**Background**

Parks, campuses and storage yards are patrolled at night by guards on foot. A security integrator wants an outdoor patrol robot: a driverless vehicle that runs set routes, shows its surroundings to a control room and speaks to people it meets. The integrator fits each one to a single customer's site, loads the map and speed limits, and maintains it there with hand tools.

**Goals**

- Patrol at 1.5 m/s on level paths for 6 hours, then recharge at a dock within 3 hours without anyone plugging it in.
- Climb and descend dry paved ramps of 15 degrees, and cross 40 mm edges at patrol speed.
- Stop within 2 m from patrol speed on level ground, also on wet leaves.
- Turn with its outermost wheel on a radius of 2.5 m or less.
- Give pictures all round, range obstacles, and play announcements.
- Let one person reach the battery isolator, fuses and air filters without unplugging anything.
- Let the high-mounted sensors come off as one unit, for exchange in the integrator's workshop.
- Let one person free it and push it on level ground after a fault.

**Constraints**

- 40 robots a year.
- At most 1.9 m long, 1.2 m wide and 1.6 m high, for site gates and the store.
- At most 220 kg, for the site's tail lift.
- Outdoors all year, in sun, rain and leaf fall; electronics protected to IP54.
- A person at either flank must be able to reach a stop button. The buttons fit the 22.5 mm hole of IEC 60947-5-1, so that the integrator can use its usual make.

**Design reasoning**

### What the routes demand

I take 190 kg, with the centre of mass 380 mm up and midway between axles 950 mm apart; both are estimates. Tyres are 380 mm across.

- Ramp: 190 × 9.81 × sin 15° × 0.19 m = 92 N m at the driven wheels, about 100 with rolling resistance.
- Standing wheel load: 190 × 9.81 / 4 = 466 N.
- Edge of 40 mm: pushing a front wheel over it slowly takes 466 × 116.6/150 = 362 N.

### How it drives and turns

| Option | What it gives | Verdict |
|---|---|---|
| Four driven wheels, skid steered | Pivoting at a grip of 0.7 takes 620 N m of yaw, or 125 N m on each side, and scrubs the paths | Out |
| Steered front, two rear hub motors | Each wheel brakes on its own, but there are two drives to monitor, and with a wet leaf under one tyre they hold only (0.2 + 0.7)/2 × 0.61 × cos 15° = 0.27 on a 15 degree ramp that asks 0.26, so front brakes are needed here too | Out |
| Steered front, one motor and differential at the rear | One drive, one rear brake; the front brakes for steep ramps come on top | Chosen |

A 1 kW motor at 3,000 rpm gives 3.2 N m. Through 30.25:1 at 92% the pair of wheels gets 88 N m continuously, and 210 at peak. The ramp's 100 N m therefore lies above the continuous rating and is for minutes only. Top speed is 1.97 m/s, which the controller limits to 1.5. On the ramp the rear tyres carry 61% of the weight and need a grip of tan 15°/0.61 = 0.44.

### Stopping on two tyres

The only brake is on the motor, and the open differential limits both wheels to the grip of the worse one. With one tyre on wet leaves (0.2) that is 0.2 × 0.5 / (1 + 0.2 × 0.38/0.95) = 0.09 g. From 1.5 m/s, with 0.2 s to react, it stops in about 1.6 m, inside the 2.5 m that the sonars see.

Downhill this sets the rules. Nose first on 15 degrees, the rear tyres carry only 39% of the weight and can barely hold it. Tail first they carry 61%: 0.7 × 0.61 × cos 15° = 0.41, against 0.26 for the slope. Steep descents are therefore tail first, at 0.6 m/s, on dry swept paving.

### Two decks round the battery

On one deck, battery (260 mm), power plate (350 mm) and computer shelf (426 mm) would take 1,036 mm of length, more than the wheelbase. I stack them. A welded frame of 40 × 40 × 2 tube has its lower deck at 145 mm and its upper at 460 mm. The 27 kg battery lies low between the axles and slides out sideways through a 300 mm gap between the posts.

An aluminium cage of 25 mm tube, bolted on top, carries the roof, the hood's hinge and a 60 × 3 mast.

### Wheels over an edge

In front, two wishbones a side, 185 mm between pivots, leave room between the wheels for the steering. At the rear the transaxle is clamped to one trailing cradle. All four dampers move 24 mm each way, which gives about 30 mm at the front wheels and 33 at the rear.

For a 50 mm edge at 1.5 m/s I estimate 21 mm of damper travel and 2.6 kN; a test must confirm it. The lowest points, the charging contacts, stand 106 mm up, and about 68 mm up with the rear fully compressed.

Wishbones and cradle swing in acetal bushes on stainless sleeves that the bolts clamp, so the bolts don't wear.

### Steering at full lock

A servo swings a centre arm 30 degrees each way. The knuckle arms lean in by 35 mm, so the inner wheel turns 36 degrees and the outer 26. The outer wheel runs on 950/sin 26° + 75 mm = 2.24 m.

The wheel's plane lies 75 mm outside its kingpin. At full lock the linkage's levers are 125 mm at the servo and 80 mm at the inner kingpin, so the 40 mm edge asks 362 × 0.075 × 125/80 = 42 N m. The servo gives 58 N m continuously and 120 at peak. The 42 N m are for an edge taken slowly; at patrol speed the blow is harder, and its torque on servo and dowels has still to be worked out.

Two 8 mm dowels, 41 mm apart, carry each arm's torque to its knuckle. Straight ahead, the peak puts 58 MPa of shear in each; at outer lock the linkage raises that 1.35 times, to about 79 MPa.

### Skin, hood and head

Six formed panels make the body. Laps behind the seams back the edges and keep rain on the outside.

A lift-off hood would need its lamp and camera leads unplugged, which the brief rules out. Mine hinges under the roof, and its leads cross at the hinge. Two 150 N gas springs hold it at 55 degrees: 2 × 150 × 0.26 m = 78 N m, against an estimated 44 of weight.

The stop buttons on the rear corners are some 1.5 m behind the bumper's face, out of reach for a person at the nose. A third therefore sits on the hood, 0.69 m up and 0.2 m behind that face, and its lead crosses at the hinge with the others.

Six cameras, microphone and lidar share one head plate. Only two leads rise through the mast, to one plug, and one M6 screw holds the head.

### Making 40 a year

| Pieces | Material | Process | What it asks of the shape |
|---|---|---|---|
| Body panels, head cover, laps | ASA, 3 to 5 mm | Vacuum forming, trimming | Draft, open backs |
| Stays, blocks, pods, neck | ASA | Filament printing | A flat sole or rim to print on |
| Arch liners | ABS, 3 mm | Laser, hot bending | Curved in one direction only |
| Frame, cradle | S235 tube | Sawing, drilling, welding | Square ends, rivet nuts in 2 mm walls |
| Bulkheads, wishbone arms, brackets | S235 plate | Laser, bending | Flat blanks |
| Knuckles, hubs, tie rods; centre arm | C45 | Turning, then milling of the knuckles' flats and cross holes, tapping of the hubs' stud holes and broaching of the rear hubs' keyways; milling | Round forms; two set-ups |
| Kingpins; their bushes | 42CrMo4; phosphor bronze | Turning, pins ground | Plain cylinders |
| Pivot sleeves | Stainless 420 | Turning | Tube stock |
| Steering arms | S235 plate | Laser; drilling and reaming on the mill | Dowel holes placed within 0.02 mm |
| Damper springs | Spring steel | Coiling | Closed ends |
| Uprights | 6061-T6 | Milling from plate | Three set-ups |
| Cage, hood frame, mast | 6061 | Sawing, laser, bending, welding | Hoops bent in one plane |
| Floor plates, electronics box | 5052 | Laser, folding | Flat or folded |

Injection moulds for panels about a metre long don't repay themselves at 40 a year. Hand-laid glass fibre would work, but takes far more labour for each panel.

### Bought units and their leads

Bought: transaxle with motor, brake and encoder; steering servo; dampers; wheels; a 48 V, 50 Ah battery; drives, computers, lidar, cameras, sonars and lamps. The controller board is our own.

Looms run in clips along the deck rails. The motor's leads cross to the cradle with slack. Computers sit in a gasketed, filtered box on rubber mounts. Any stop button makes the drives brake while still steering; two seconds later a safety relay cuts their power.

### Building and servicing

Weld and coat the frame, then fit arch liners, rear axle, front corners, steering, floor plates, electronics, cage and battery. Hang the hood's frame, mount front skirt, upper shell, rear skirt and sides in that order, and bond the hood to its frame in place, so that its seams come out even. The head is wired on a bench and set on the mast; the wheels go on last.

### Check against the brief

| Target | Verdict |
|---|---|
| 1.9 × 1.2 × 1.6 m | Met: 1.69 × 1.05 × 1.40 m; about 1.17 m wide over the front tyres at full lock |
| 220 kg | About 190 kg estimated; to be weighed |
| 1.5 m/s on the level | Met: 1.97 m/s available |
| 15 degree ramps, dry | On the slope itself, down is met by calculation, at 0.6 m/s tail first (0.41 of grip against 0.26). Up asks 100 N m of a motor and drive rated for 88; how many minutes they stand that has to be worked out for the site's longest ramp. The front hem clears the ramp's foot by about 30 mm at ride height, less than full front travel takes up, so driving onto it is to be tested, and if it touches, the hem cut higher and the end beam behind it, which clears the ramp by hardly more, raised too |
| 40 mm edges | To be tested |
| Stop within 2 m | 1.6 m calculated on leaves; to be tested |
| Turning radius 2.5 m | Met: 2.24 m by the outer wheel's angle, and √((950/tan 36° + 790)² + 950²) + 75 mm = 2.38 m by the inner's, which points to a wider circle; the bumper's corner sweeps wider |
| 6 hours | 2,160 Wh at 90% charge allows 360 W; electronics take about 180 and level rolling about 56, both before losses. To be tested |
| Recharge in 3 hours | 45 Ah at 20 A is 2.3 h, or 2.8 with the electronics on, before losses; the margin is thin, so to be tested |
| Pictures, ranging, announcements | Fitted: eight cameras, lidar, nine sonars, two loudspeakers; all-round coverage to be tested |
| IP54 electronics | To be tested |
| Outdoors all year | Not shown. LiFePO4 cells mustn't be charged below 0 °C, so for frost the battery needs a heater, which isn't in the model yet. The 2 mm seams over the axles are meant for 1.2 mm of panel growth in the sun; that figure has to be checked, and the seams widened if it is too low; rain and leaves are to be tested |
| Stop button from either flank, 22.5 mm hole | Met: one on each rear corner, 0.83 m up and 513 − 300 = 213 mm in from the flank, and a third on the hood for a person at the nose |
| One-person access, nothing unplugged | Met under the hood for isolator and fuses. The two inlet filters are reached there too, and the two outlet filters, behind the electronics box, with the side panels off, which carry no leads: an arm has 457 − 294 = 163 mm between filter and rear lap, and 665 − 480 = 185 mm between deck rail and shoulder lap. Leads rise in bundles whose middles are only 365 − 294 = 71 mm behind these filters, though, so a hand's room there is to be tried, and the leads moved if it is too small. The caps' screws end in loose nuts inside the box, so they stay in when a mat is changed: each filter's louvred front clips off between them; cooling with these filters is to be tested |
| Sensors off as one unit | Met: one screw, one plug |
| Free and push | A key frees the brake; the push is to be tested |
| 40 a year | Met: no process needs a longer run |

These weak spots remain:

- With one brake on two tyres, wet or leafy routes may fall by 3 degrees at most. On a 15 degree ramp one wet leaf under a rear tyre leaves 0.2 × 0.61 × cos 15° = 0.12 against 0.26, and the robot slides. Spring-applied brakes on both front wheels must raise that to (0.2 × 0.61 + 0.7 × 0.39) × cos 15° = 0.38; the release key must free them too. Until then, holding on such a leaf is missed. For the 0.38 each brake has to give 0.7 × 0.39 × cos 15° × 190 × 9.81 × 0.19 / 2 = 47 N m, as 25 would only just hold; its room beside hub and knuckle, its lead and its release cable have still to be worked out.
- There is no bumper switch, and the button on the hood helps only a person who can still reach it. A person in its way could be struck or pinned, so guarding people is missed. Each end needs an outdoor safety laser scanner that halts the robot short of anyone, yet lets it dock, pass a ramp's foot slowly, and drive on by itself once the way is clear. The scanners' places in the skirts, their fields and their link to the safety relay have still to be worked out.
- Changing the battery means taking the side panels off.

The model that follows lacks the front brakes, the scanners and the battery's heater. No robot should be released before they are made and proven, and their power is counted in the sums for six hours and for recharging.

design.py (build123d, millimetres) builds the pieces and their assembly, and ends with product, the parts list, where each made piece names the folder of its shop programs. Part 1 of 5:

FILE: design.py
import math
from bisect import bisect
from collections import defaultdict
from contextlib import contextmanager, nullcontext
from functools import cache

from build123d import *


def sind(angle):
    return math.sin(math.radians(angle))


def cosd(angle):
    return math.cos(math.radians(angle))


WHEELBASE = 950
# ---------------------------------------------------------------- the skin
# Egg, apron, bumpers and wings are blended into one skin, and every panel is lofted through sections of it.
WALL, FRONT_WALL = 4, 5
SEAM, END_SEAM = 1, 2  # the upright seams over the axles take the panels' growth in the sun, 1.2 mm
HEM_Z = 130
SHOULDER_Z = 683
NOSE_Y, TAIL_Y = -900, 785
TUCK_UNDER = 35
HOOD_LIP = (-738, 506)  # y, z: the hood's rim lies in a plane that rises from here
HOOD_SLOPE = 34
LIP_OVERHANG, LIP_HEIGHT = 25, 66
EGG_CENTRE = (0, 520)
EGG_PROFILE = [(-778, 520), (-752, 615), (-686, 708), (-484, 890), (-226, 1030), (30, 1110), (250, 1136), (450, 1116), (615, 1020), (705, 800), (728, 520)]  # y, z on the centre line
EGG_CROWN = [(0, 140), (40, 66), (90, 34), (135, 62), (180, 60)]  # angle round the profile, fall at 400 from the centre line
EGG_CORNER = [(0, 100), (40, 108), (90, 125), (135, 175), (180, 150)]  # the same angle, radius toward the flank
EGG_HALF_WIDTH = [(100, 448), (400, 448), (700, 432), (950, 398), (1200, 350)]  # z, half width
EGG_TAPER = [(-900, -10), (-400, 8), (0, 8), (500, -32), (900, -95)]  # y, added to that width
SWELL = dict(y=-520, half_length=115, half_width=190, height=10)  # the low oval on the hood
FLANK_WINDOW = dict(y=-150, z=1050, half_length=560, half_height=345, ledge=55, depth=12, front=-450, top=850, fade=290)  # the shallow recess in each upper flank; it runs out toward hood and roof
APRON = dict(y=-765, z=340, lean=20, half_width=400, under_rim=30, top=530, corner=100)
APRON_RIB = dict(half_width=65, flank=40, height=5)
FRONT_BUMPER = dict(half=504, length=560, top=330, shelf=16, corner=200, edge=20, tuck=130, bow=7)
REAR_BUMPER = dict(half=488, length=450, top=325, shelf=32, corner=170, edge=30, tuck=130, bow=7)
FRONT_WING = dict(x=440, half=523, y=-430, z=200, top=528, ahead=372, behind=310)
REAR_WING = dict(x=400, half=513, y=430, z=200, top=545, ahead=370, behind=305, sweep=0.5)
WING_DRAFT = 0.05  # the wings draw in toward the ends
WING_BLEND, BUMPER_BLEND, APRON_BLEND = 32, 38, 46
HOOD_PLANE = Plane((0, *HOOD_LIP), x_dir=(1, 0, 0), z_dir=(0, -sind(HOOD_SLOPE), cosd(HOOD_SLOPE)))


def batten(rows):
    """The fair curve through rows (t, value), as a function of t."""
    ts, vs = zip(*rows)
    bow = [0.0] * len(ts)
    for _ in range(30):
        for i in range(1, len(ts) - 1):
            a, b = ts[i] - ts[i - 1], ts[i + 1] - ts[i]
            bow[i] = (6 * ((vs[i + 1] - vs[i]) / b - (vs[i] - vs[i - 1]) / a) - a * bow[i - 1] - b * bow[i + 1]) / (2 * (a + b))

    def value(t):
        i = min(max(bisect(ts, t) - 1, 0), len(ts) - 2)
        h = ts[i + 1] - ts[i]
        u = min(max((t - ts[i]) / h, 0), 1)
        return (1 - u) * vs[i] + u * vs[i + 1] + h * h / 6 * (((1 - u) ** 3 - 1 + u) * bow[i] + (u ** 3 - u) * bow[i + 1])
    return value


def ease(t):
    t = min(max(t, 0), 1)
    return t ** 3 * (10 - 15 * t + 6 * t * t)


def blend(a, b, width):
    """Two bodies joined, with a fillet between them."""
    return min(a, b) - width * max(1 - abs(a - b) / (2 * width), 0) ** 3 / 3


def round_off(a, b, width):
    """What two bodies share, with the edge rounded."""
    return -blend(-a, -b, width)


def corner(a, b, radius):
    """Two square faces that meet in a radius."""
    a, b = a + radius, b + radius
    return (max(a, 0) ** 2.4 + max(b, 0) ** 2.4) ** (1 / 2.4) + min(max(a, b), 0) - radius


egg_radius = batten([(math.degrees(math.atan2(z - EGG_CENTRE[1], EGG_CENTRE[0] - y)), math.dist((y, z), EGG_CENTRE)) for y, z in EGG_PROFILE])
egg_crown, egg_corner, egg_half_width, egg_taper = map(batten, (EGG_CROWN, EGG_CORNER, EGG_HALF_WIDTH, EGG_TAPER))


def over_rim(y, z):
    return (z - HOOD_LIP[1]) * cosd(HOOD_SLOPE) - (y - HOOD_LIP[0]) * sind(HOOD_SLOPE)


def flank_window(y, z):
    """How deep the recess is here."""
    w = FLANK_WINDOW
    oval = (abs((y - w["y"]) / w["half_length"]) ** 2.5 + abs((z - w["z"]) / w["half_height"]) ** 2.5) ** 0.4
    return w["depth"] * ease((1 - oval) * w["half_height"] / w["ledge"]) * ease((y - w["front"]) / w["fade"]) * (1 - ease((z - w["top"]) / w["fade"]))


def egg(x, y, z):
    dy, dz = EGG_CENTRE[0] - y, abs(blend(EGG_CENTRE[1] - z, 0, 40))
    angle = math.degrees(math.atan2(dz, dy))
    top = math.hypot(dy, dz) - egg_radius(angle) + egg_crown(angle) * (x / 400) ** 2
    flank = x - egg_half_width(z) - egg_taper(y) + flank_window(y, z)
    under_lip = LIP_OVERHANG * (1 - ease((over_rim(y, z) + LIP_HEIGHT / 3) / (LIP_HEIGHT * 4 / 3)))
    oval = math.hypot(x / SWELL["half_width"], (y - SWELL["y"]) / SWELL["half_length"])
    return corner(top + under_lip * ease(-y / 450), flank, egg_corner(angle)) - SWELL["height"] * ease((1.25 - oval) / 0.7) * (over_rim(y, z) > 0)


def apron(x, y, z):
    a, rib = APRON, APRON_RIB
    front = (a["y"] - y) * cosd(a["lean"]) + max(z - a["z"], -60) * sind(a["lean"]) - rib["height"] * ease(0.5 + (rib["half_width"] - x) / rib["flank"])
    top = round_off(over_rim(y, z) + a["under_rim"], z - a["top"], 40)
    return round_off(round_off(corner(front, x - a["half_width"], a["corner"]), top, 60), y + WHEELBASE / 2 - 220, 60)


def bumper(x, out, z, b):
    """out: how far beyond the end of the body."""
    face = out + b["bow"] * (x / 250) ** 2
    plan = corner(face, x - b["half"], b["corner"])
    shelf = (z - b["top"]) * cosd(b["shelf"]) + max(face, -200) * sind(b["shelf"])
    return round_off(round_off(plan, shelf, b["edge"]), -out - b["length"], 50)


def wing(x, y, z, w):
    rise = max(z - w["z"], 0) / (w["top"] - w["z"])
    ahead = w["ahead"] * (1 + w.get("sweep", 0) * (1 - ease((z - HEM_Z + 100) / 450)))
    along = max((w["y"] - y) / ahead, (y - w["y"]) / w["behind"])
    fill = (abs(x - w["x"] + WING_DRAFT * (abs(y) - WHEELBASE / 2)) / (w["half"] - w["x"])) ** 2.6 + (along ** 2.3 + rise ** 2.3) ** 2
    return (fill ** (1 / 3.4) - 1) * 170


def skin(x, y, z):
    """Less than 0 inside the body, 0 on its skin."""
    x = abs(x)
    body = blend(egg(x, y, z), apron(x, y, z), APRON_BLEND)
    body = blend(body, blend(wing(x, y, z, FRONT_WING), wing(x, y, z, REAR_WING), 10), WING_BLEND)
    out, b = (NOSE_Y - y, FRONT_BUMPER) if y < 0 else (y - TAIL_Y, REAR_BUMPER)
    tuck = (max(HEM_Z + b["tuck"] - z, 0) / b["tuck"]) ** 3 * (10 + TUCK_UNDER * ease((x - 220) / 280) * ease((abs(y) - 560) / 200))
    return blend(body, bumper(x, out, z, b), BUMPER_BLEND * (0.6 + 0.4 * ease((z - 260) / 90))) + tuck


def on_skin(origin, way, surface=skin):
    """Where a ray from inside the body meets the skin, and the outward normal there."""
    (x, y, z), (u, v, w) = origin, Vector(way).normalized()
    near, far = 0, 1300
    a, b = surface(x, y, z), surface(x + far * u, y + far * v, z + far * w)
    for step in range(60):
        t = (near + far) / 2 if step < 6 else (near * b - far * a) / (b - a)
        p = (x + t * u, y + t * v, z + t * w)
        f = surface(*p)
        if abs(f) < 1e-4:
            break
        near, far, a, b = (t, far, f, b) if f < 0 else (near, t, a, f)
    return Vector(p), Vector([surface(*(c + 0.01 * (i == k) for k, c in enumerate(p))) - f for i in range(3)]).normalized()


def steps(first, last, count):
    return [first + (last - first) * k / (count - 1) for k in range(count)]


def sections(rays, surface=skin):
    """Rows of (point, normal), one row a section."""
    return [[on_skin(origin, way, surface) for origin, way in row] for row in rays]


def skirt_sections(y, end, fans, count, points):
    """fans: rows of (share of the way up, height at the centre, rise outward, fall toward the end)."""
    height, rise, fall = (batten([(row[0], row[k]) for row in fans]) for k in (1, 2, 3))
    turns = [a + 5 * sind(3 * a) * cosd(a) ** 2 for a in steps(-90, 90, points)]
    return sections([[((0, y, height(k)), (sind(a), end * cosd(a), rise(k) - fall(k) * cosd(a))) for a in turns] for k in steps(0, 1, count)])


@cache
def front_sections():
    return skirt_sections(-420, -1, [(0, 95, 0, 0), (0.17, 195, 0.09, 0), (0.39, 240, 0.2, 0.02), (0.65, 350, 0.2, 0.14), (1, 755, 0, 0.67)], 59, 125)


@cache
def rear_sections():
    return skirt_sections(420, 1, [(0, 95, 0, 0), (0.18, 210, 0.08, 0), (0.41, 280, 0.17, 0), (0.68, 430, 0.15, 0), (1, 720, 0, 0)], 44, 81)


@cache
def side_sections():
    return sections([[((0, y, z), (1, 0, 0)) for y in steps(-525, 525, 57)] for z in steps(105, 720, 46)])


@cache
def egg_sections():
    crown = lambda x, y, z: egg(abs(x), y, z)
    fan = batten([(0, -13), (0.27, 16), (0.55, 55), (1, 176)])
    return sections([[((0, 30, 600), (cosd(b), -sind(b) * cosd(fan(k)), sind(b) * sind(fan(k)))) for b in (b + 8 * sind(2 * b) for b in steps(5, 175, 59))] for k in steps(0, 1, 78)], crown)


@cache
def lofted(rows, offset=0):
    """The face through the sections that rows() gives, offset outside the skin."""
    return Shell.make_loft([Wire([Edge.make_spline([p + n * offset for p, n in row], parameters=list(range(len(row))))]) for row in rows()]).face()


def sheet_loft(rows, proud=0, wall=WALL):
    """The panels' wall: an outer loft, a second one inside it, and four edges."""
    outer, inner = lofted(rows, proud), lofted(rows, proud - wall)
    return Solid(Shell([outer, inner, *map(Face.make_surface_from_curves, outer.edges(), inner.edges())])).fix()


def free_form(panel, pitch=330):
    """The panel with its large faces divided into patches, at a modelling tolerance of a tenth of what forming holds."""
    box, faces = panel.bounding_box(optimal=False), panel.faces()
    for plane, low, high in zip((Plane.YZ, Plane.ZX, Plane.XY), box.min, box.max):
        for at in steps(low, high, int((high - low) / pitch) + 2)[1:-1]:
            faces = [face for patch in Shell(faces).split(plane.offset(at + 23), keep=Keep.ALL) for face in patch.faces()]
    panel = Solid(Shell(faces))
    for vertex in panel.vertices() - panel.faces().filter_by(GeomType.CYLINDER).vertices():
        vertex.wrapped.TShape().UpdateTolerance(0.05)
    return Part([panel])


def trimmed(part, face, keep):
    """What lies on the same side of a loft as the point keep."""
    halves = part.split(face, keep=Keep.ALL)
    return min((solid for half in halves for solid in half.solids()), key=lambda solid: (not solid.is_inside(keep), -solid.volume))


# ---------------------------------------------------------------- panels
ARCH_RADIUS, ARCH_Z = 218, 200
HOOD_PROUD = 3
SONAR_HOLE, SONAR_Z = 25, 300
FRONT_SONAR_X = (-440, -228, 0, 228, 440)
REAR_SONAR_X = (-246, -82, 82, 246)
FITTING_X, FITTING_Z, FITTING_HOLE = 361, 262, 20
LAMP = (295, -745, 526)
PORT = (370, -668, 573)
POD_LEADS, LEAD_HOLE = ((284, 555), (358, 590)), 16  # x, z in the hood; it passes the leads' M12 plugs
HEM_NOTCH = dict(half=290, height=10, corner=8)
TAIL_LAMP_X, TAIL_LAMP_Z, TAIL_LAMP_HOLE = 255, 560, 25
VENT_SLOT, VENT_ZS = (240, 10), (500, 525, 550, 575, 600)
STOP_X, STOP_Z, STOP_HOLE = 300, 830, 22.5  # on the rear corners, in reach from both flanks; the 22.3 +0.4 hole of IEC 60947-5-1
NOSE_STOP_Z = 690  # on the hood's centre line, in reach from the nose
RELEASE_X, LOCK_Y, LOCK_Z = 70, -220, 800  # the brake's release on the tail, and the hood's lock on the left flank
KEY_FLATS, KEY_PLAY, KEY_CORNER = 19, 0.3, 3  # the key barrels' two flats take the key's torque in a double-D hole with round corners
MAST_Y, ROOF_HOLE = 440, 130


def seat(x, z, end):
    """The place on the front (-1) or the back (1) at x, z, with its Z along the skin's normal."""
    point, normal = on_skin((x, end * 450, z), (0, end, 0))
    return Location(Plane(point, x_dir=Vector(0, 0, 1).cross(normal), z_dir=normal))


def sides(*rest):
    return [(x * rest[0], *rest[1:]) for x in (-1, 1)]


def front_holes():
    return [(seat(x, SONAR_Z, -1), SONAR_HOLE) for x in FRONT_SONAR_X] + [(seat(x, z, -1), FITTING_HOLE) for x, z in sides(FITTING_X, FITTING_Z)]


def rear_holes():
    return [(seat(x, SONAR_Z, 1), SONAR_HOLE) for x in REAR_SONAR_X] + [(seat(x, z, 1), TAIL_LAMP_HOLE) for x, z in sides(TAIL_LAMP_X, TAIL_LAMP_Z)]


def shell_seats():
    point, normal = on_skin((0, LOCK_Y, LOCK_Z), (-1, 0, 0))
    lock = Location(Plane(point, x_dir=Vector(0, 0, 1).cross(normal), z_dir=normal))
    return {"Stop button": [seat(x, z, 1) for x, z in sides(STOP_X, STOP_Z)], "Key switch": [seat(0, STOP_Z, 1)], "Brake release": [seat(RELEASE_X, STOP_Z, 1)], "Hood lock": [lock]}


def shell_holes():
    return [(place, STOP_HOLE) for place in shell_seats()["Stop button"]]


def key_seats():
    return [place for name, places in shell_seats().items() if name != "Stop button" for place in places]


def key_hole():
    with BuildSketch() as outline:
        Circle(STOP_HOLE / 2)
        Rectangle(2 * STOP_HOLE, KEY_FLATS + KEY_PLAY, mode=Mode.INTERSECT)
        fillet([v for v in outline.vertices() if abs(v.Y) > 1], KEY_CORNER)
    return outline.sketch


def nose_stop_seat():
    return seat(0, NOSE_STOP_Z, -1) * Pos(0, 0, HOOD_PROUD)


def hood_holes():
    return [(HOOD_PLANE.location.inverse() * Location(seat(x, z, -1).position - (0, 10, 0), (90, 0, 0)), LEAD_HOLE) for lead in POD_LEADS for x, z in sides(*lead)] + [(HOOD_PLANE.location.inverse() * nose_stop_seat(), STOP_HOLE)]


def pierced(holes):
    return [place * Solid.make_cylinder(d / 2, 34, Plane.XY.offset(-24)) for place, d in holes]


def arch(end):
    """The wheel opening, right through the body."""
    with BuildPart() as opening:
        with BuildSketch(Plane.YZ):
            with Locations((end * WHEELBASE / 2, ARCH_Z - ARCH_RADIUS / 2)):
                SlotCenterToCenter(ARCH_RADIUS, 2 * ARCH_RADIUS, rotation=90)
        extrude(amount=600, both=True)
    return opening.part


def between(y0, y1, z0, z1):
    return Solid.make_box(1400, y1 - y0, z1 - z0, Plane((-700, y0, z0)))


def over_hood_rim(gap=0):
    return Solid.make_box(1400, 2000, 800, HOOD_PLANE.shift_origin(HOOD_PLANE.from_local_coords((-700, -300, 0))).offset(gap))


def make_front_skirt():
    with BuildPart() as skirt:
        add(sheet_loft(front_sections, wall=FRONT_WALL))
        add(between(NOSE_Y - 50, -(WHEELBASE + END_SEAM) / 2, HEM_Z, 800), mode=Mode.INTERSECT)
        add(over_hood_rim(), mode=Mode.SUBTRACT)
        add([arch(-1), *pierced(front_holes())], mode=Mode.SUBTRACT)
        with BuildSketch(Plane.XZ.offset(-NOSE_Y)):
            with Locations((0, HEM_Z)):
                RectangleRounded(2 * HEM_NOTCH["half"], 2 * HEM_NOTCH["height"], HEM_NOTCH["corner"])
        extrude(amount=-60, mode=Mode.SUBTRACT)
    return free_form(skirt.part)


def make_rear_skirt():
    with BuildPart() as skirt:
        add(sheet_loft(rear_sections))
        add(between((WHEELBASE + END_SEAM) / 2, TAIL_Y + 50, HEM_Z, SHOULDER_Z), mode=Mode.INTERSECT)
        add([arch(1), *pierced(rear_holes())], mode=Mode.SUBTRACT)
        with BuildSketch(Plane.XZ.offset(-TAIL_Y)):
            with Locations([(0, z) for z in VENT_ZS]):
                SlotOverall(*VENT_SLOT)
        extrude(amount=150, mode=Mode.SUBTRACT)
    return free_form(skirt.part)


@cache
def side_panel():
    with BuildPart() as side:
        add(sheet_loft(side_sections))
        add(between(-(WHEELBASE - END_SEAM) / 2, (WHEELBASE - END_SEAM) / 2, HEM_Z, SHOULDER_Z), mode=Mode.INTERSECT)
        add([arch(-1), arch(1)], mode=Mode.SUBTRACT)
    return side.part


def mirrored(part):
    with BuildPart() as other:
        add(mirror(part, about=Plane.YZ, mode=Mode.PRIVATE))
    return other.part


def make_right_side():
    return free_form(side_panel())


def make_left_side():
    return free_form(mirrored(side_panel()))


def make_upper_shell():
    with BuildPart() as shell:
        add(sheet_loft(egg_sections))
        add(between(-500, TAIL_Y, SHOULDER_Z + SEAM, 1200), mode=Mode.INTERSECT)
        add([over_hood_rim(), *pierced(shell_holes())], mode=Mode.SUBTRACT)
        for place in key_seats():
            extrude(place * key_hole(), 3 * WALL, both=True, mode=Mode.SUBTRACT)
        with Locations((0, MAST_Y, 1100)):
            Cylinder(ROOF_HOLE / 2, 150, mode=Mode.SUBTRACT)
    return free_form(shell.part)


def make_hood():
    """It lies on its rim."""
    with BuildPart() as hood:
        add(HOOD_PLANE.to_local_coords(sheet_loft(egg_sections, HOOD_PROUD)))
        add(between(-200, 1400, SEAM, 400), mode=Mode.INTERSECT)
        add(pierced(hood_holes()), mode=Mode.SUBTRACT)
    return free_form(hood.part)


# Behind every seam lies a lap, bonded inside one panel; it backs the edge of the next, and keeps the rain on the skin
BOND_LINE, LAP, LAP_WALL = 0.2, 18, 3
HOOD_LAP_START, SHOULDER_LAP_START = 350, -360  # along the hood's rim; y
SKIRT_LAP_Z = (ARCH_Z + ARCH_RADIUS + 6, SHOULDER_Z - LAP - 5)
HOOD_SEAL_SPAN, HOOD_SEAL_FOAM = (4, 16), 4.8  # over the rim; 3/16 inch foam, squeezed to 3.2 under the hood, and to 3.6 with the play of hinges and latches


def hood_band(proud, wall, low, high):
    with BuildPart() as band:
        add(HOOD_PLANE.to_local_coords(sheet_loft(egg_sections, proud, wall)))
        add(between(HOOD_LAP_START, 1400, low, high), mode=Mode.INTERSECT)
    return free_form(band.part)


def make_hood_lap():
    """With its seal it is a gutter, which ends over the front wheels."""
    return hood_band(-WALL - BOND_LINE, LAP_WALL, -LAP, LAP)


def make_hood_seal():
    return hood_band(HOOD_SEAL_FOAM - WALL - BOND_LINE, HOOD_SEAL_FOAM, *HOOD_SEAL_SPAN)


def make_shoulder_lap():
    with BuildPart() as lap:
        add(sheet_loft(egg_sections, -WALL - BOND_LINE, LAP_WALL))
        add(between(SHOULDER_LAP_START, TAIL_Y, SHOULDER_Z - LAP, SHOULDER_Z + LAP), mode=Mode.INTERSECT)
    return free_form(lap.part)


def skirt_lap(end, rows, wall):
    y = end * WHEELBASE / 2
    with BuildPart() as lap:
        add(sheet_loft(rows, -wall - BOND_LINE))
        add(block(0, 700, y - LAP, y + LAP, *SKIRT_LAP_Z), mode=Mode.INTERSECT)
    return lap.part


@cache
def make_right_front_lap():
    return skirt_lap(-1, front_sections, FRONT_WALL)


@cache
def make_right_rear_lap():
    return skirt_lap(1, rear_sections, WALL)


def make_left_front_lap():
    return mirrored(make_right_front_lap())


def make_left_rear_lap():
    return mirrored(make_right_rear_lap())


# ---------------------------------------------------------------- shapes that many pieces share
ON_BASE = (Align.CENTER, Align.CENTER, Align.MIN)
X, Y, Z = Vector(1, 0, 0), Vector(0, 1, 0), Vector(0, 0, 1)
CLEARANCE = {3: 3.4, 4: 4.5, 5: 5.5, 6: 6.6, 8: 9, 10: 11}
RIVET_NUT, RIVET_HEAD = {6: (9, 14), 8: (11, 16)}, 0.5  # thread: body, length; the height of the small 90 degree head
COUNTERSINK = {body: body + 2 * RIVET_HEAD for body, _ in RIVET_NUT.values()}
INSERT = {4: (5, 8), 6: (7, 12)}  # thread: hole, length
LEAD_IN, PRESS = 0.5, 0.02
TUBE_WALL, TUBE_WALLS = 2, {"top": [Z], "bottom": [-Z], "sides": [Y, -Y]}


def facing(point, way=Z, x_dir=None):
    return Location(Plane(point, x_dir=x_dir, z_dir=way))


def turned(profile):
    """A round piece from its profile of (radius, z)."""
    with BuildPart() as piece:
        with BuildSketch(Plane.XZ):
            Polygon(*profile, align=None)
        revolve(axis=Axis.Z)
    return piece.part


def ring_profile(bore, outside, length, edge=0.0):
    r, big, e = bore / 2, outside / 2, edge
    return [(r + e, 0), (big - e, 0), (big, e), (big, length - e), (big - e, length), (r + e, length), (r, length - e), (r, e)] if e else [(r, 0), (big, 0), (big, length), (r, length)]


def led_in(bore, outside, length):
    """The profile of a ring with lead-ins at its upper end."""
    return [*ring_profile(bore, outside, length)[:2], *ring_profile(bore, outside, length, LEAD_IN)[3:7]]


def ring(bore, outside, length, edge=0.0):
    return turned(ring_profile(bore, outside, length, edge))


def rod(start, way, diameter, length):
    return Solid.make_cylinder(diameter / 2, length, Plane(start, z_dir=way))


def block(x0, x1, y0, y1, z0, z1):
    return Solid.make_box(x1 - x0, y1 - y0, z1 - z0, Plane((x0, y0, z0)))


def four(x, y, centre=(0, 0)):
    return [(centre[0] + i * x, centre[1] + k * y) for i in (-1, 1) for k in (-1, 1)]


def on_circle(diameter, count, first=45):
    return [(diameter / 2 * cosd(first + 360 * k / count), diameter / 2 * sind(first + 360 * k / count)) for k in range(count)]


def symmetric(half):
    return [*half, *((-x, y) for x, y in reversed(half) if x)]


def rounded(points, radius):
    with BuildSketch() as outline:
        Polygon(*points, align=None)
        if outline.face().normal_at().Z < 0:
            add(-outline.face(), mode=Mode.REPLACE)
        fillet(outline.vertices(), radius)
    return outline.sketch


def sharp_corners(face):
    edges = face.outer_wire().order_edges()
    return [min(face.vertices(), key=lambda v: v.distance_to(a @ 1)) for a, b in zip(edges, edges[1:] + edges[:1]) if (a % 1).get_angle(b % 0) > 5]


def plate(outline, thickness, holes=(), windows=()):
    """A flat piece on z = 0. holes: (diameter, places)."""
    with BuildPart() as piece:
        with BuildSketch():
            add(outline)
            for window in windows:
                add(window, mode=Mode.SUBTRACT)
            for diameter, places in holes:
                with Locations(places):
                    Circle(diameter / 2, mode=Mode.SUBTRACT)
        extrude(amount=thickness)
    return piece.part


def slab(length, width, radius, thickness, holes=()):
    with BuildSketch() as outline:
        RectangleRounded(length, width, radius)
    return plate(outline.sketch, thickness, holes)


def folded(line, width, thickness, radius):
    """A strip, width along y, whose middle follows the line of (x, z), with bends of that inside radius."""
    with BuildPart() as strip:
        with BuildSketch(Plane.XZ):
            with BuildLine():
                FilletPolyline(*line, radius=radius + thickness / 2)
            trace(line_width=thickness)
        extrude(amount=width / 2, both=True)
    return strip.part


def box_tube(length, holes=(), size=40, wall=TUBE_WALL, radius=4):
    """Square tube along X. holes: (x, diameter, the walls that it passes: "top", "bottom" or "sides")."""
    with BuildPart() as tube:
        with BuildSketch(Plane.YZ):
            RectangleRounded(size, size, radius)
            RectangleRounded(size - 2 * wall, size - 2 * wall, radius - wall, mode=Mode.SUBTRACT)
        extrude(amount=length / 2, both=True)
        for x, diameter, walls in holes:
            for way in TUBE_WALLS[walls]:
                add(rod((x, 0, 0), way, diameter, size), mode=Mode.SUBTRACT)
                if diameter in COUNTERSINK:
                    add(Solid.make_cone(COUNTERSINK[diameter] / 2, diameter / 2, RIVET_HEAD, Plane(X * x + way * size / 2, z_dir=-way)), mode=Mode.SUBTRACT)
    return tube.part


# ---------------------------------------------------------------- frame: two decks of 40 x 40 x 2 tube
TUBE = 40
FRONT_Y, REAR_Y = -WHEELBASE / 2, WHEELBASE / 2
FLOOR_Z, DECK_Z = 145, 460  # middles of the tubes
FLOOR_TOP, FLOOR_UNDER, DECK_TOP, DECK_UNDER = FLOOR_Z + TUBE / 2, FLOOR_Z - TUBE / 2, DECK_Z + TUBE / 2, DECK_Z - TUBE / 2
RAIL_X, DECK_X, SILL_X, DROP_POST_X = 110, 300, 410, 200
BUMPER_Y, OUTRIGGER_Y, BEAM_Y, TAIL_BEAM_Y = -820, -180, 160, 620
DECK_FRONT_Y, DAMPER_BEAM_Y = -600, 300
FLOOR_RAIL_Y = (BUMPER_Y + TUBE / 2, BEAM_Y - TUBE / 2)
DECK_RAIL_Y = (DECK_FRONT_Y - TUBE / 2, TAIL_BEAM_Y + TUBE / 2)
BUMPER_BEAM = 600
SKIRT_FOOT_X, HOOD_FOOT_X, REAR_STAY_X, CHARGE_SCREW_X, BELLY_SCREW_X = 255, 150, 230, 85, 375
STAY_YS = (-560, -330)  # front skirt, side panel
POWER_EAR_YS, MOUNT_YS, CAGE_YS = (-470, -250), (-50, 190), (-150, 570)
NOSE_SCREW_YS, BELLY_SCREW_YS, TRAY_SCREW_YS = (-775, -675), (-100, 80), (-180, BEAM_Y)
CAGE_SCREW_PITCH, LINER_SCREW_PITCH = 60, 70
VENT, ACCESS = 6, 12  # a vent for welding; the way in for a screw that bears on the far wall
CLIP_HOLE, RAIL_CLIP_YS, BEAM_CLIP_X, MOTOR_CLIP_XS, NOSE_CLIP_X = 6.5, (-85, 140), 120, (-160, 0), 230
LATCH_PIN, LATCH_EAR, GROMMET_HOLE = 8, 22, 14
NUT_6, NUT_8 = RIVET_NUT[6][0], RIVET_NUT[8][0]
CAGE_SCREW_YS = [y + k * CAGE_SCREW_PITCH / 2 for y in CAGE_YS for k in (-1, 1)]
LINER_SCREW_YS = [y + k * LINER_SCREW_PITCH / 2 for y in (FRONT_Y, REAR_Y) for k in (-1, 1)]


def tube_between(ends, holes):
    return ends[1] - ends[0], [(at - sum(ends) / 2, *rest) for at, *rest in holes]


def screwed_up(x):
    return (x, CLEARANCE[6], "top"), (x, ACCESS, "bottom")


FLOOR_RAIL = tube_between(FLOOR_RAIL_Y, [(y, NUT_6, "bottom") for y in NOSE_SCREW_YS + BELLY_SCREW_YS] + [(TRAY_SCREW_YS[0], NUT_6, "top")])
DECK_RAIL = tube_between(DECK_RAIL_Y, [(y, NUT_6, "top") for y in STAY_YS + POWER_EAR_YS + MOUNT_YS] + [(y, NUT_8, "top") for y in CAGE_SCREW_YS] + [(y, NUT_6, "bottom") for y in LINER_SCREW_YS] + [(y, CLIP_HOLE, "sides") for y in RAIL_CLIP_YS] + [(DAMPER_BEAM_Y, GROMMET_HOLE, "sides")])
END_BEAM = (BUMPER_BEAM, [(k * x, *rest) for x, *rest in [*screwed_up(SKIRT_FOOT_X), (CHARGE_SCREW_X, CLEARANCE[6], "bottom"), (CHARGE_SCREW_X, ACCESS, "top")] for k in (-1, 1)])
FLOOR_BEAM = (2 * SILL_X, [(k * x, NUT_6, wall) for x, wall in ((BELLY_SCREW_X, "bottom"), (RAIL_X, "top")) for k in (-1, 1)])
OUTRIGGER = tube_between((RAIL_X + TUBE / 2, SILL_X), [(BELLY_SCREW_X, NUT_6, "bottom")])
FLOOR_TIE = (2 * RAIL_X - TUBE, [(0, VENT, "bottom")])
POST = (DECK_UNDER - FLOOR_TOP, [(0, VENT, "bottom")])
DECK_BEAM = (2 * DECK_X - TUBE, [(k * x, *rest) for x, *rest in ((BEAM_CLIP_X, CLIP_HOLE, "bottom"), (REAR_STAY_X, GROMMET_HOLE, "sides")) for k in (-1, 1)] + [(x, CLIP_HOLE, "sides") for x in MOTOR_CLIP_XS])
HOOD_BEAM = (DECK_BEAM[0], [(x, CLIP_HOLE, "sides") for x in (-NOSE_CLIP_X, NOSE_CLIP_X)])


def make_floor_rail():
    return box_tube(*FLOOR_RAIL)


def make_deck_rail():
    return box_tube(*DECK_RAIL)


def make_end_beam():
    return box_tube(*END_BEAM)


def make_floor_beam():
    return box_tube(*FLOOR_BEAM)


def make_outrigger():
    return box_tube(*OUTRIGGER)


def make_floor_tie():
    return box_tube(*FLOOR_TIE)


def make_post():
    return box_tube(*POST)


def make_deck_beam():
    return box_tube(*DECK_BEAM)


def make_hood_beam():
    return box_tube(*HOOD_BEAM)


# ---------------------------------------------------------------- front suspension and steering
WHEEL_RADIUS, TYRE_WIDTH, WHEEL_X = 190, 90, 470
KINGPIN_X = 395
PIVOT_X, WISHBONE = 155, 185
LOWER_Z, UPPER_Z = FLOOR_Z, 285
LUG = 5  # plate for bulkheads, lugs and wishbones
BULKHEAD_GAP, BULKHEAD_TOP, FIT_UP = 140, 465, 0.4
PIVOT_BOLT, PIVOT_PLAY, BUSH_FLANGE = 10, 0.8, 1
PIVOT_TUBE, PIVOT_BORE, PIVOT_SLEEVE = 25, 18, 16
# Each fork is welded round a spacer of its gap and masked for coating. Its sleeve is turned to h8 and faced shorter, so that it slips in; the bolt draws the cheeks onto it.
SLEEVE_FIT, SLEEVE_PLAY, SLEEVE_EDGE = 0.2, 0.4, 0.3  # in the fork, round the bolt, lead-in
PIVOT_TUBE_LENGTH = BULKHEAD_GAP - PIVOT_PLAY - 2 * BUSH_FLANGE
UPRIGHT_WIDTH, UPRIGHT_BOSS, UPRIGHT_ROOT, UPRIGHT_NOSE, UPRIGHT_LUG = 50, 16, 11, 16, 18
FORK = UPRIGHT_WIDTH + 2 * BUSH_FLANGE + PIVOT_PLAY
ARM_HEIGHT, ARM_SPREAD, ARM_CRANK = 36, 55, (42, 108)
WEB_X = (117, 165)  # from the inner pivot
DAMPER_LENGTH, DAMPER_STROKE, DAMPER_EYE = 240, 24, 25.6
BRACKET, BRACKET_GAP, BRACKET_WIDTH, BRACKET_EYE, BRACKET_LEG, BRACKET_HOLE = 3, 26, 30, 30, 43, 8.2
TOWER_Z, TOWER_WIDTH = DECK_UNDER - LUG, 64
FRONT_DAMPER_FOOT = (PIVOT_X + 143, LOWER_Z + BRACKET_EYE)
FRONT_DAMPER_HEAD = (FRONT_DAMPER_FOOT[0] - math.sqrt(DAMPER_LENGTH ** 2 - (TOWER_Z - BRACKET_EYE - FRONT_DAMPER_FOOT[1]) ** 2), TOWER_Z - BRACKET_EYE)
# At ride height a front spring carries 460 N (15.6 N/mm) and a rear one 380 N (12.8 N/mm); both still press at full droop.
SPRING, SPRING_COILS = dict(wire=5.5, outer=46, free_length=190, fitted_length=160), {"front": 9, "rear": 11}
SPRING_SEAT = 45
DAMPER_ROD, DAMPER_SHOULDER = 10, SPRING_SEAT + SPRING["fitted_length"] - 8
BUMP_STOP, BUMP_STOP_LENGTH = 25, 52  # on each damper's rod, under its shoulder; it cushions the last 14 mm of the stroke
KINGPIN, KINGPIN_HEAD, KINGPIN_FLATS, KINGPIN_THREAD = 16, 5, 19, 12
KNUCKLE_HEAD, KNUCKLE_FLAT, KNUCKLE_BACK, KNUCKLE_FACE = 60, 24, 25, 33
KINGPIN_BUSH = dict(bore=16.06, outside=20.03, flange=28, rim=2, length=22)
KNUCKLE_BORE, THRUST_WASHER, KINGPIN_PLAY = 20, 2.75, 0.5  # a hardened washer LS 1226
STEERING_ARM, STEERING_LEVER, ARM_SCREWS = 8, 140, [(18, -12), (18, 12)]
# Two dowels, one each side of the kingpin, carry the arm's torque: 2.9 kN each at the servo's peak, 58 MPa in shear. The screws only hold the arm down.
ARM_DOWELS, ARM_DOWEL, ARM_DOWEL_LENGTH, ARM_DOWEL_DEPTH, ARM_DOWEL_HOLE = [(-17, 0), (24, 0)], 8, 18, 11, 12
ARM_DOWEL_DRILL, ARM_DOWEL_SEAT, ARM_DOWEL_BORE = 7.85, ARM_DOWEL - 0.01, ARM_DOWEL + 0.03  # reamed tight in the knuckle, and a push fit in the arm
ARM_DOWEL_POSITION = 0.02  # the holes' zone of position in both pieces, so that any arm goes on any knuckle
ACKERMANN = 35  # the arms lean in: at full lock the inner wheel turns 36 degrees, the outer 26, on a radius of 2.2 m
LOWER_LUG_TOP = -KNUCKLE_FLAT - KINGPIN_BUSH["rim"] - KINGPIN_PLAY
UPPER_LUG_UNDER = KNUCKLE_FLAT + STEERING_ARM + KINGPIN_BUSH["rim"] + THRUST_WASHER
KINGPIN_GRIP = UPPER_LUG_UNDER - LOWER_LUG_TOP + 2 * UPRIGHT_LUG
ARM_TOP = WHEEL_RADIUS + KNUCKLE_FLAT + STEERING_ARM
UPRIGHT_PIVOTS = [(PIVOT_X + WISHBONE - KINGPIN_X, z - WHEEL_RADIUS) for z in (LOWER_Z, UPPER_Z)]
# The face of a size 90 planetary reducer with an ISO 9409 output flange: eight M6 hold the centre arm by friction to 210 N m.
SERVO_FLANGE, SERVO_RIM, SERVO_PILOT, SERVO_SCREWS = 118, 7, 90, on_circle(109, 8, 22.5)
OUTPUT_FLANGE, OUTPUT_DROP, OUTPUT_SCREWS, OUTPUT_THREAD = 63, 30, on_circle(50, 8, 22.5), 12
CENTRE_ARM, CENTRE_BOSS, CENTRE_BALL_X, CENTRE_END = 21, 37, 22, 14
CENTRE_SEAT, CENTRE_SEAT_DEPTH = OUTPUT_FLANGE + 0.05, 2
SERVO_SEAT_Z = ARM_TOP - CENTRE_SEAT_DEPTH + OUTPUT_DROP
BALL_WIDTH, ROD_END_REACH, ROD_END_THREAD = 14, 43, 21  # ISO 12240-4, size 10
BALL_WASHERS = 2  # under each ball, so that the rod end's shank clears its arm at full bump and droop
TIE_SPAN = KINGPIN_X - ACKERMANN - CENTRE_BALL_X
TIE_ROD, TIE_ENGAGED, TIE_THREAD = 13, 16, 30
TIE_LENGTH = TIE_SPAN - 2 * (ROD_END_REACH - TIE_ENGAGED)
STEERING_RANGE = 30
STEERING_WINDOW = (122, 50)  # its ends stop the centre arm 2 degrees past the range, 7 short of dead centre


def make_bulkhead():
    inner, outer, deck = RAIL_X - TUBE / 2 - FIT_UP, RAIL_X + TUBE / 2 + FIT_UP, DECK_X - TUBE / 2
    ear = PIVOT_X + 20
    half = [(inner, FLOOR_UNDER), (inner, FLOOR_TOP), (outer, FLOOR_TOP), (outer, FLOOR_UNDER), (ear - 10, FLOOR_UNDER), (ear, FLOOR_UNDER + 10), (ear, LOWER_Z + 25), (outer, LOWER_Z + 55), (outer, UPPER_Z - 30), (ear, UPPER_Z - 15), (ear, UPPER_Z + 25), (deck, DECK_UNDER - 22), (deck, BULKHEAD_TOP)]
    windows = [Pos(0, 201) * RectangleRounded(*STEERING_WINDOW, 4), rounded(symmetric([(85, 265), (115, 325), (205, 425)]), 14)]
    return plate(Polygon(*symmetric(half), align=None), LUG, [(PIVOT_BOLT + 0.3, sides(PIVOT_X, LOWER_Z) + sides(PIVOT_X, UPPER_Z)), (24, sides(*FRONT_DAMPER_HEAD))], windows)


def make_servo_plate():
    return plate(Rectangle(SERVO_FLANGE + 12, BULKHEAD_GAP), LUG, [(SERVO_PILOT + 0.3, [(0, 0)]), (5, SERVO_SCREWS)])


def make_tower_plate():
    return plate(Rectangle(TOWER_WIDTH, BULKHEAD_GAP), LUG)


def make_damper_bracket():
    half, top = (BRACKET_GAP + BRACKET) / 2, BRACKET_LEG
    with BuildPart() as bracket:
        add(folded([(-half, top), (-half, BRACKET / 2), (half, BRACKET / 2), (half, top)], BRACKET_WIDTH, BRACKET, BRACKET))
        add(rod((-BRACKET_GAP, 0, BRACKET_EYE), X, BRACKET_HOLE, 2 * BRACKET_GAP), mode=Mode.SUBTRACT)
    return bracket.part


def make_wishbone_arm():
    """Along X from the inner pivot, cranked in to the fork; z is along the robot's length."""
    wide, narrow, r = ARM_SPREAD + LUG / 2, (FORK + LUG) / 2, ARM_HEIGHT / 2
    with BuildPart() as arm:
        add(folded([(-r, wide), (ARM_CRANK[0], wide), (ARM_CRANK[1], narrow), (WISHBONE + r, narrow)], ARM_HEIGHT, LUG, LUG))
        with BuildSketch():
            SlotCenterPoint((WISHBONE / 2, 0), (0, 0), ARM_HEIGHT)
            Circle(PIVOT_TUBE / 2 + 0.1, mode=Mode.SUBTRACT)
            with Locations((WISHBONE, 0)):
                Circle(PIVOT_BOLT / 2 + 0.15, mode=Mode.SUBTRACT)
        extrude(amount=2 * ARM_SPREAD, mode=Mode.INTERSECT)
    return arm.part


def make_wishbone_web():
    return plate(Rectangle(WEB_X[1] - WEB_X[0], FORK), LUG)


def pivot_tube(bore, length):
    r, big, e = bore / 2, PIVOT_TUBE / 2, LEAD_IN
    return turned([(r + e, 0), (big, 0), (big, length), (r + e, length), (r, length - e), (r, e)])


def make_wishbone_tube():
    return pivot_tube(PIVOT_BORE, PIVOT_TUBE_LENGTH)


def pivot_sleeve_profile(bolt, outside, fork):
    r, big, length, e = (bolt + SLEEVE_PLAY) / 2, outside / 2, fork - SLEEVE_FIT, SLEEVE_EDGE
    return [(r, 0), (big - e, 0), (big, e), (big, length - e), (big - e, length), (r, length)]


LONG_SLEEVE, SHORT_SLEEVE = (pivot_sleeve_profile(PIVOT_BOLT, PIVOT_SLEEVE, fork) for fork in (BULKHEAD_GAP, FORK))


def make_long_sleeve():
    return turned(LONG_SLEEVE)


def make_short_sleeve():
    return turned(SHORT_SLEEVE)


def upright_outline():
    (x, low), (_, high) = UPRIGHT_PIVOTS
    spine, foot, top = x + UPRIGHT_BOSS, LOWER_LUG_TOP - UPRIGHT_LUG, UPPER_LUG_UNDER + UPRIGHT_LUG
    with BuildSketch() as outline:
        with BuildLine():
            corners = [(x, low - UPRIGHT_BOSS), (x + 8, low - UPRIGHT_BOSS), (spine + 10, foot), (UPRIGHT_NOSE, foot), (UPRIGHT_NOSE, LOWER_LUG_TOP), (spine, LOWER_LUG_TOP), (spine, UPPER_LUG_UNDER), (UPRIGHT_NOSE, UPPER_LUG_UNDER), (UPRIGHT_NOSE, top), (spine, top), (spine, high)]
            Polyline(corners)
            RadiusArc((spine, high), (x - UPRIGHT_BOSS, high), -UPRIGHT_BOSS)
            Line((x - UPRIGHT_BOSS, high), (x - UPRIGHT_BOSS, low))
            RadiusArc((x - UPRIGHT_BOSS, low), corners[0], -UPRIGHT_BOSS)
        make_face()
        fillet([v for v in outline.vertices() if min(math.dist((v.X, v.Y), corners[k]) for k in (1, 2, 5, 6, 9)) < 0.01], UPRIGHT_ROOT)
    return outline.sketch


def make_upright():
    """X outboard, Y up, Z along the pivots; the origin lies where kingpin and wheel axis cross."""
    with BuildPart() as upright:
        extrude(upright_outline(), UPRIGHT_WIDTH / 2, both=True)
        for x, y in UPRIGHT_PIVOTS:
            add(Pos(x, y, -UPRIGHT_WIDTH / 2) * turned(bore_profile(PIVOT_BORE, UPRIGHT_WIDTH)), mode=Mode.SUBTRACT)
        add(facing((0, LOWER_LUG_TOP, 0), -Y) * turned(bore_profile(KINGPIN, UPRIGHT_LUG, near=0)), mode=Mode.SUBTRACT)
        add(rod((0, UPPER_LUG_UNDER, 0), Y, KINGPIN_NECK_BORE, UPRIGHT_LUG), mode=Mode.SUBTRACT)
    return upright.part


def bore_profile(diameter, length, near=LEAD_IN):
    """A bore with its lead-ins."""
    r = diameter / 2
    return [(0, 0), *([(r + near, 0), (r, near)] if near else [(r, 0)]), (r, length - LEAD_IN), (r + LEAD_IN, length), (0, length)]


def shaft_profile(*lands):
    """Lands of (diameter, from, to) in a row, the ends chamfered."""
    points = [(d / 2, z) for d, a, b in lands for z in (a, b)]
    (r0, z0), (r1, z1) = points[0], points[-1]
    return [(0, z0), (r0 - 1, z0), (r0, z0 + 1), *points[1:-1], (r1, z1 - 1), (r1 - 1, z1), (0, z1)]


# The nut clamps the upper lug and the hardened thrust washer on the pin's shoulder: 70 MPa on the aluminium. The head stays clear of the lower lug, so the fork isn't drawn shut.
KINGPIN_GROUND, KINGPIN_NECK_BORE, KINGPIN_RELIEF = KINGPIN - 0.02, KINGPIN_THREAD + 0.03, 1.5
KINGPIN_CLAMPS = THRUST_WASHER + UPRIGHT_LUG
KINGPIN_SHANK = KINGPIN_GRIP - KINGPIN_CLAMPS + KINGPIN_PLAY
KINGPIN_LANDS = [(24, -KINGPIN_HEAD, 0), (KINGPIN_GROUND, 0, KINGPIN_SHANK), (11.4, KINGPIN_SHANK, KINGPIN_SHANK + KINGPIN_RELIEF), (KINGPIN_THREAD, KINGPIN_SHANK + KINGPIN_RELIEF, KINGPIN_SHANK + KINGPIN_CLAMPS + 20)]


def kingpin_profile(grinding=0.0):
    head, shank, *rest = KINGPIN_LANDS
    return [(0, head[1]), (head[0] / 2, head[1]), *shaft_profile(head, (shank[0] + grinding, *shank[1:]), *rest)[3:]]


def make_kingpin():
    with BuildPart() as piece:
        add(turned(kingpin_profile()))
        Box(30, KINGPIN_FLATS, 300, mode=Mode.INTERSECT)
    return piece.part


def kingpin_bush_profile():
    b = KINGPIN_BUSH
    r, big = b["bore"] / 2, b["outside"] / 2
    return [(r, 0), (b["flange"] / 2, 0), (b["flange"] / 2, b["rim"]), (big, b["rim"]), (big, b["rim"] + b["length"] - LEAD_IN), (big - LEAD_IN, b["rim"] + b["length"]), (r + LEAD_IN, b["rim"] + b["length"]), (r, b["rim"] + b["length"] - LEAD_IN)]


def make_kingpin_bush():
    return turned(kingpin_bush_profile())


# Hubs, along their axis from the kingpin: two 6204 bearings (20 x 47 x 14), four M10 studs on a 100 mm circle.
BEARING_BORE, BEARING_SEAT, BEARING_WIDTH, BEARING_GAP = 20, 47, 14, 20
INNER_BEARING = KNUCKLE_FACE + 4
OUTER_BEARING = INNER_BEARING + BEARING_WIDTH + BEARING_GAP
NUT_FACE = OUTER_BEARING + BEARING_WIDTH
HUB_FACE, HUB_FLANGE, HUB_RIM, HUB_PILOT, HUB_NOSE, STUD_CIRCLE = 87, 16, 124, 58, 12, 100
HUB_WASHER, AXLE_THREAD = 3, 16
STUB_RELIEF = (NUT_FACE - 3, NUT_FACE + 1)  # it ends early enough for the thread to centre the washer
KNUCKLE_LANDS = [(KNUCKLE_HEAD, -KNUCKLE_BACK, KNUCKLE_FACE), (26, KNUCKLE_FACE, INNER_BEARING), (BEARING_BORE, INNER_BEARING, STUB_RELIEF[0]), (13, *STUB_RELIEF), (AXLE_THREAD, STUB_RELIEF[1], NUT_FACE + 25)]
ARM_SCREW_DEPTH = 19


def make_knuckle():
    """The stub axle is Z, the kingpin X."""
    with BuildPart() as knuckle:
        add(turned(shaft_profile(*KNUCKLE_LANDS)))
        Box(2 * KNUCKLE_FLAT, 80, 300, mode=Mode.INTERSECT)
        add(facing((-KNUCKLE_FLAT, 0, 0), X) * turned(bore_profile(KNUCKLE_BORE, 2 * KNUCKLE_FLAT)), mode=Mode.SUBTRACT)
        add([rod((KNUCKLE_FLAT, y, z), -X, 6, ARM_SCREW_DEPTH) for z, y in ARM_SCREWS], mode=Mode.SUBTRACT)
        add([facing((KNUCKLE_FLAT - ARM_DOWEL_HOLE, y, z), X) * turned(bore_profile(ARM_DOWEL_SEAT, ARM_DOWEL_HOLE, near=0)) for z, y in ARM_DOWELS], mode=Mode.SUBTRACT)
    return knuckle.part

def steering_arm(hand):
    eye = (-ACKERMANN, STEERING_LEVER)
    back, front, half = -KNUCKLE_BACK - 3, KNUCKLE_FACE + 1, 22
    corners = [(back, -half), (front, -half), (front, half), (19, 42), (19, 84), (eye[0] + 2, eye[1] + 22), (eye[0] - 22, eye[1] + 2), (-5, 72), (-5, 40), (back, half)]
    holes = [(KNUCKLE_BORE + 0.3, [(0, 0)]), (10, [(eye[0], hand * eye[1])]), (CLEARANCE[6], ARM_SCREWS), (ARM_DOWEL_BORE, ARM_DOWELS)]
    return plate(rounded([(x, hand * y) for x, y in corners], 8), STEERING_ARM, holes)


def make_right_steering_arm():
    return steering_arm(1)


def make_left_steering_arm():
    return steering_arm(-1)


def hub_outside(start, barrel):
    back = HUB_FACE - HUB_FLANGE
    return [(barrel / 2 - 1, start), (barrel / 2, start + 1), (barrel / 2, back), (HUB_RIM / 2 - 1, back), (HUB_RIM / 2, back + 1), (HUB_RIM / 2, HUB_FACE - 1), (HUB_RIM / 2 - 1, HUB_FACE), (HUB_PILOT / 2, HUB_FACE), (HUB_PILOT / 2, HUB_FACE + HUB_NOSE - 1), (HUB_PILOT / 2 - 1, HUB_FACE + HUB_NOSE)]


FRONT_HUB_START, FRONT_HUB_BARREL, FRONT_HUB_WAIST = INNER_BEARING - 1, 62, 40


def front_hub_inside():
    r, waist = (BEARING_SEAT - PRESS) / 2, FRONT_HUB_WAIST / 2
    return [(r + LEAD_IN, HUB_FACE + HUB_NOSE), (r, HUB_FACE + HUB_NOSE - LEAD_IN), (r, OUTER_BEARING), (waist, OUTER_BEARING), (waist, INNER_BEARING + BEARING_WIDTH), (r, INNER_BEARING + BEARING_WIDTH), (r, FRONT_HUB_START + LEAD_IN), (r + LEAD_IN, FRONT_HUB_START)]


def hub(profile):
    with BuildPart() as piece:
        add(turned(profile))
        with Locations([(x, y, HUB_FACE) for x, y in on_circle(STUD_CIRCLE, 4)]):
            Hole(5)
    return piece.part


def make_front_hub():
    return hub(hub_outside(FRONT_HUB_START, FRONT_HUB_BARREL) + front_hub_inside())


HUB_SPACER_RING = (BEARING_BORE + 0.2, 26, BEARING_GAP)


def make_hub_spacer():
    return turned(led_in(*HUB_SPACER_RING))


def make_hub_washer():
    return plate(Circle(27 / 2), HUB_WASHER, [(AXLE_THREAD + 0.5, [(0, 0)])])


def centre_arm_outline():
    end = CENTRE_BALL_X + CENTRE_END
    return rounded(symmetric([(15, -CENTRE_BOSS), (CENTRE_BOSS, -15), (CENTRE_BOSS, 20), (11, STEERING_LEVER - 45), (end, STEERING_LEVER - CENTRE_END), (end, STEERING_LEVER + CENTRE_END)]), 12)


def make_centre_arm():
    """The reducer's flange centres it by the recess."""
    with BuildPart() as arm:
        add(plate(centre_arm_outline(), CENTRE_ARM, [(10, sides(CENTRE_BALL_X, STEERING_LEVER)), (CLEARANCE[6], OUTPUT_SCREWS)]))
        add(Pos(0, 0, CENTRE_ARM - CENTRE_SEAT_DEPTH) * turned(bore_profile(CENTRE_SEAT, CENTRE_SEAT_DEPTH, near=0)), mode=Mode.SUBTRACT)
    return arm.part


TIE_LANDS = [(10, 0, TIE_THREAD), (7.8, TIE_THREAD, TIE_THREAD + 3), (TIE_ROD, TIE_THREAD + 3, TIE_LENGTH - TIE_THREAD - 3), (7.8, TIE_LENGTH - TIE_THREAD - 3, TIE_LENGTH - TIE_THREAD), (10, TIE_LENGTH - TIE_THREAD, TIE_LENGTH)]


def make_tie_rod():
    return turned(shaft_profile(*TIE_LANDS))


def make_front_spring():
    return ring(SPRING["outer"] - 2 * SPRING["wire"], SPRING["outer"], SPRING["fitted_length"])


def make_rear_spring():
    return ring(SPRING["outer"] - 2 * SPRING["wire"], SPRING["outer"], SPRING["fitted_length"])


# ---------------------------------------------------------------- rear cradle
CRADLE_X, CRADLE_PIVOT_Y, CRADLE_TIE_Y = 205, 215, 268
CRADLE_ARM_Y = (CRADLE_PIVOT_Y - 22, REAR_Y + 50)
CRADLE_BOLT, CRADLE_BORE, CRADLE_JOURNAL, CRADLE_TUBE = 12, 20, 18, 56
CRADLE_GAP = CRADLE_TUBE + 2 * BUSH_FLANGE + PIVOT_PLAY
CRADLE_SLEEVE = pivot_sleeve_profile(CRADLE_BOLT, CRADLE_JOURNAL, CRADLE_GAP)
AXLE_TUBE, AXLE_PAD, U_BOLT, U_BOLT_X, CRADLE_LUG = 40, 8, 8, 31, 32
CRADLE_TOP = WHEEL_RADIUS - AXLE_TUBE / 2 - AXLE_PAD
CRADLE_Z = CRADLE_TOP - TUBE / 2
U_BOLT_Y = (AXLE_TUBE + U_BOLT) / 2
U_BOLT_LEG, U_BOLT_THREAD = 42, 22
REAR_DAMPER_HEAD = (DAMPER_BEAM_Y, DECK_UNDER - BRACKET_EYE)
REAR_DAMPER_FOOT = (DAMPER_BEAM_Y + math.sqrt(DAMPER_LENGTH ** 2 - (REAR_DAMPER_HEAD[1] - CRADLE_TOP - BRACKET_EYE) ** 2), CRADLE_TOP + BRACKET_EYE)
CRADLE_ARM = tube_between(CRADLE_ARM_Y, [(CRADLE_PIVOT_Y, PIVOT_TUBE, "sides")])
CRADLE_TIE = (2 * CRADLE_X - TUBE, [(0, VENT, "bottom")])
# Rear hubs: a 25 mm half shaft with an 8 x 7 key of DIN 6885, in a 6205 bearing (25 x 52 x 15).
HALF_SHAFT, AXLE_KEY, AXLE_KEYWAY, AXLE_SEAT = 25, 8, 15.8, 52
AXLE_BEARING_WIDTH, REAR_HUB_START, REAR_HUB_BARREL = 15, 26, 50
SEAL_RUNNER = (HALF_SHAFT - PRESS, 30, 17)  # a hardened, plunge-ground inner ring, put on warm, and oil-tight when cold
AXLE_BEARING = REAR_HUB_START - SEAL_RUNNER[2] - AXLE_BEARING_WIDTH
AXLE_WASHER = (17, 40, 6)  # DIN 7349; it bears on 740 mm2 of the hub, at 50 MPa
REAR_WASHER_SEAT = NUT_FACE + HUB_WASHER - AXLE_WASHER[2]
CIRCLIP, CIRCLIP_GROOVE = 2, 55  # DIN 472 for a 52 bore


def make_cradle_arm():
    return box_tube(*CRADLE_ARM)


def make_cradle_tie():
    return box_tube(*CRADLE_TIE)


def make_cradle_tube():
    return pivot_tube(CRADLE_BORE, CRADLE_TUBE)


def make_cradle_sleeve():
    return turned(CRADLE_SLEEVE)


def make_cradle_lug():
    reach = CRADLE_PIVOT_Y - BEAM_Y - TUBE / 2
    with BuildSketch() as outline:
        with Locations((-reach / 2, 0)):
            Rectangle(reach, CRADLE_LUG)
        Circle(CRADLE_LUG / 2)
    return plate(outline.sketch, LUG, [(CRADLE_BOLT + 0.3, [(0, 0)])])


def make_axle_pad():
    return slab(2 * U_BOLT_X + 26, 2 * U_BOLT_Y + 26, 8, AXLE_PAD, [(CLEARANCE[8], four(U_BOLT_X, U_BOLT_Y))])


def make_u_bolt():
    with BuildPart() as bolt:
        with BuildLine(Plane.YZ) as path:
            Line((U_BOLT_Y, -U_BOLT_LEG), (U_BOLT_Y, 0))
            CenterArc((0, 0), U_BOLT_Y, 0, 180)
            Line((-U_BOLT_Y, 0), (-U_BOLT_Y, -U_BOLT_LEG))
        with BuildSketch(Plane((0, U_BOLT_Y, -U_BOLT_LEG))):
            Circle(U_BOLT / 2)
        sweep(path=path.wire())
    return bolt.part


def rear_hub_inside():
    r, recess = HALF_SHAFT / 2, (BEARING_SEAT - PRESS) / 2
    return [(recess + LEAD_IN, HUB_FACE + HUB_NOSE), (recess, HUB_FACE + HUB_NOSE - LEAD_IN), (recess, REAR_WASHER_SEAT), (r, REAR_WASHER_SEAT), (r, REAR_HUB_START + LEAD_IN), (r + LEAD_IN, REAR_HUB_START)]


def make_rear_hub():
    with BuildPart() as piece:
        add(hub(hub_outside(REAR_HUB_START, REAR_HUB_BARREL) + rear_hub_inside()))
        add(block(0, AXLE_KEYWAY, -AXLE_KEY / 2, AXLE_KEY / 2, 0, NUT_FACE), mode=Mode.SUBTRACT)
    return piece.part


# ---------------------------------------------------------------- floor plates, battery tray and liners
FLOOR_SHEET = 2
SILL_SCREW_X, SILL_Y, SILL_SCREW_PITCH = 390, -10, 60
BELLY_Y = (OUTRIGGER_Y - TUBE / 2, BEAM_Y + TUBE / 2 - 2)
NOSE_PLATE_Y = (BUMPER_Y + TUBE / 2 + 3, -650)
SPEAKER, SPEAKER_X, SPEAKER_CIRCLE = 130, 208, 116
SPEAKER_Y = sum(NOSE_PLATE_Y) / 2
BATTERY, BATTERY_Y, BATTERY_FOOT = (480, 260, 220), -10, 4
BATTERY_SCREWS = four(BATTERY[0] / 2 + 16, 80)
TRAY, CLINCH_HOLE = 4, 8.7
LINER, LINER_X, LINER_HALF, LINER_BEND, LINER_LOW = 3, (283, 452), 240, 185, 215


def make_belly_plate():
    places = [p for y in BELLY_SCREW_YS for p in sides(RAIL_X, y)] + [p for y in (OUTRIGGER_Y, BEAM_Y) for p in sides(BELLY_SCREW_X, y)] + four(SILL_SCREW_X, SILL_SCREW_PITCH / 2, (0, SILL_Y))
    return plate(Pos(0, sum(BELLY_Y) / 2) * RectangleRounded(2 * SILL_X, BELLY_Y[1] - BELLY_Y[0], 12), FLOOR_SHEET, [(CLEARANCE[6], places)])
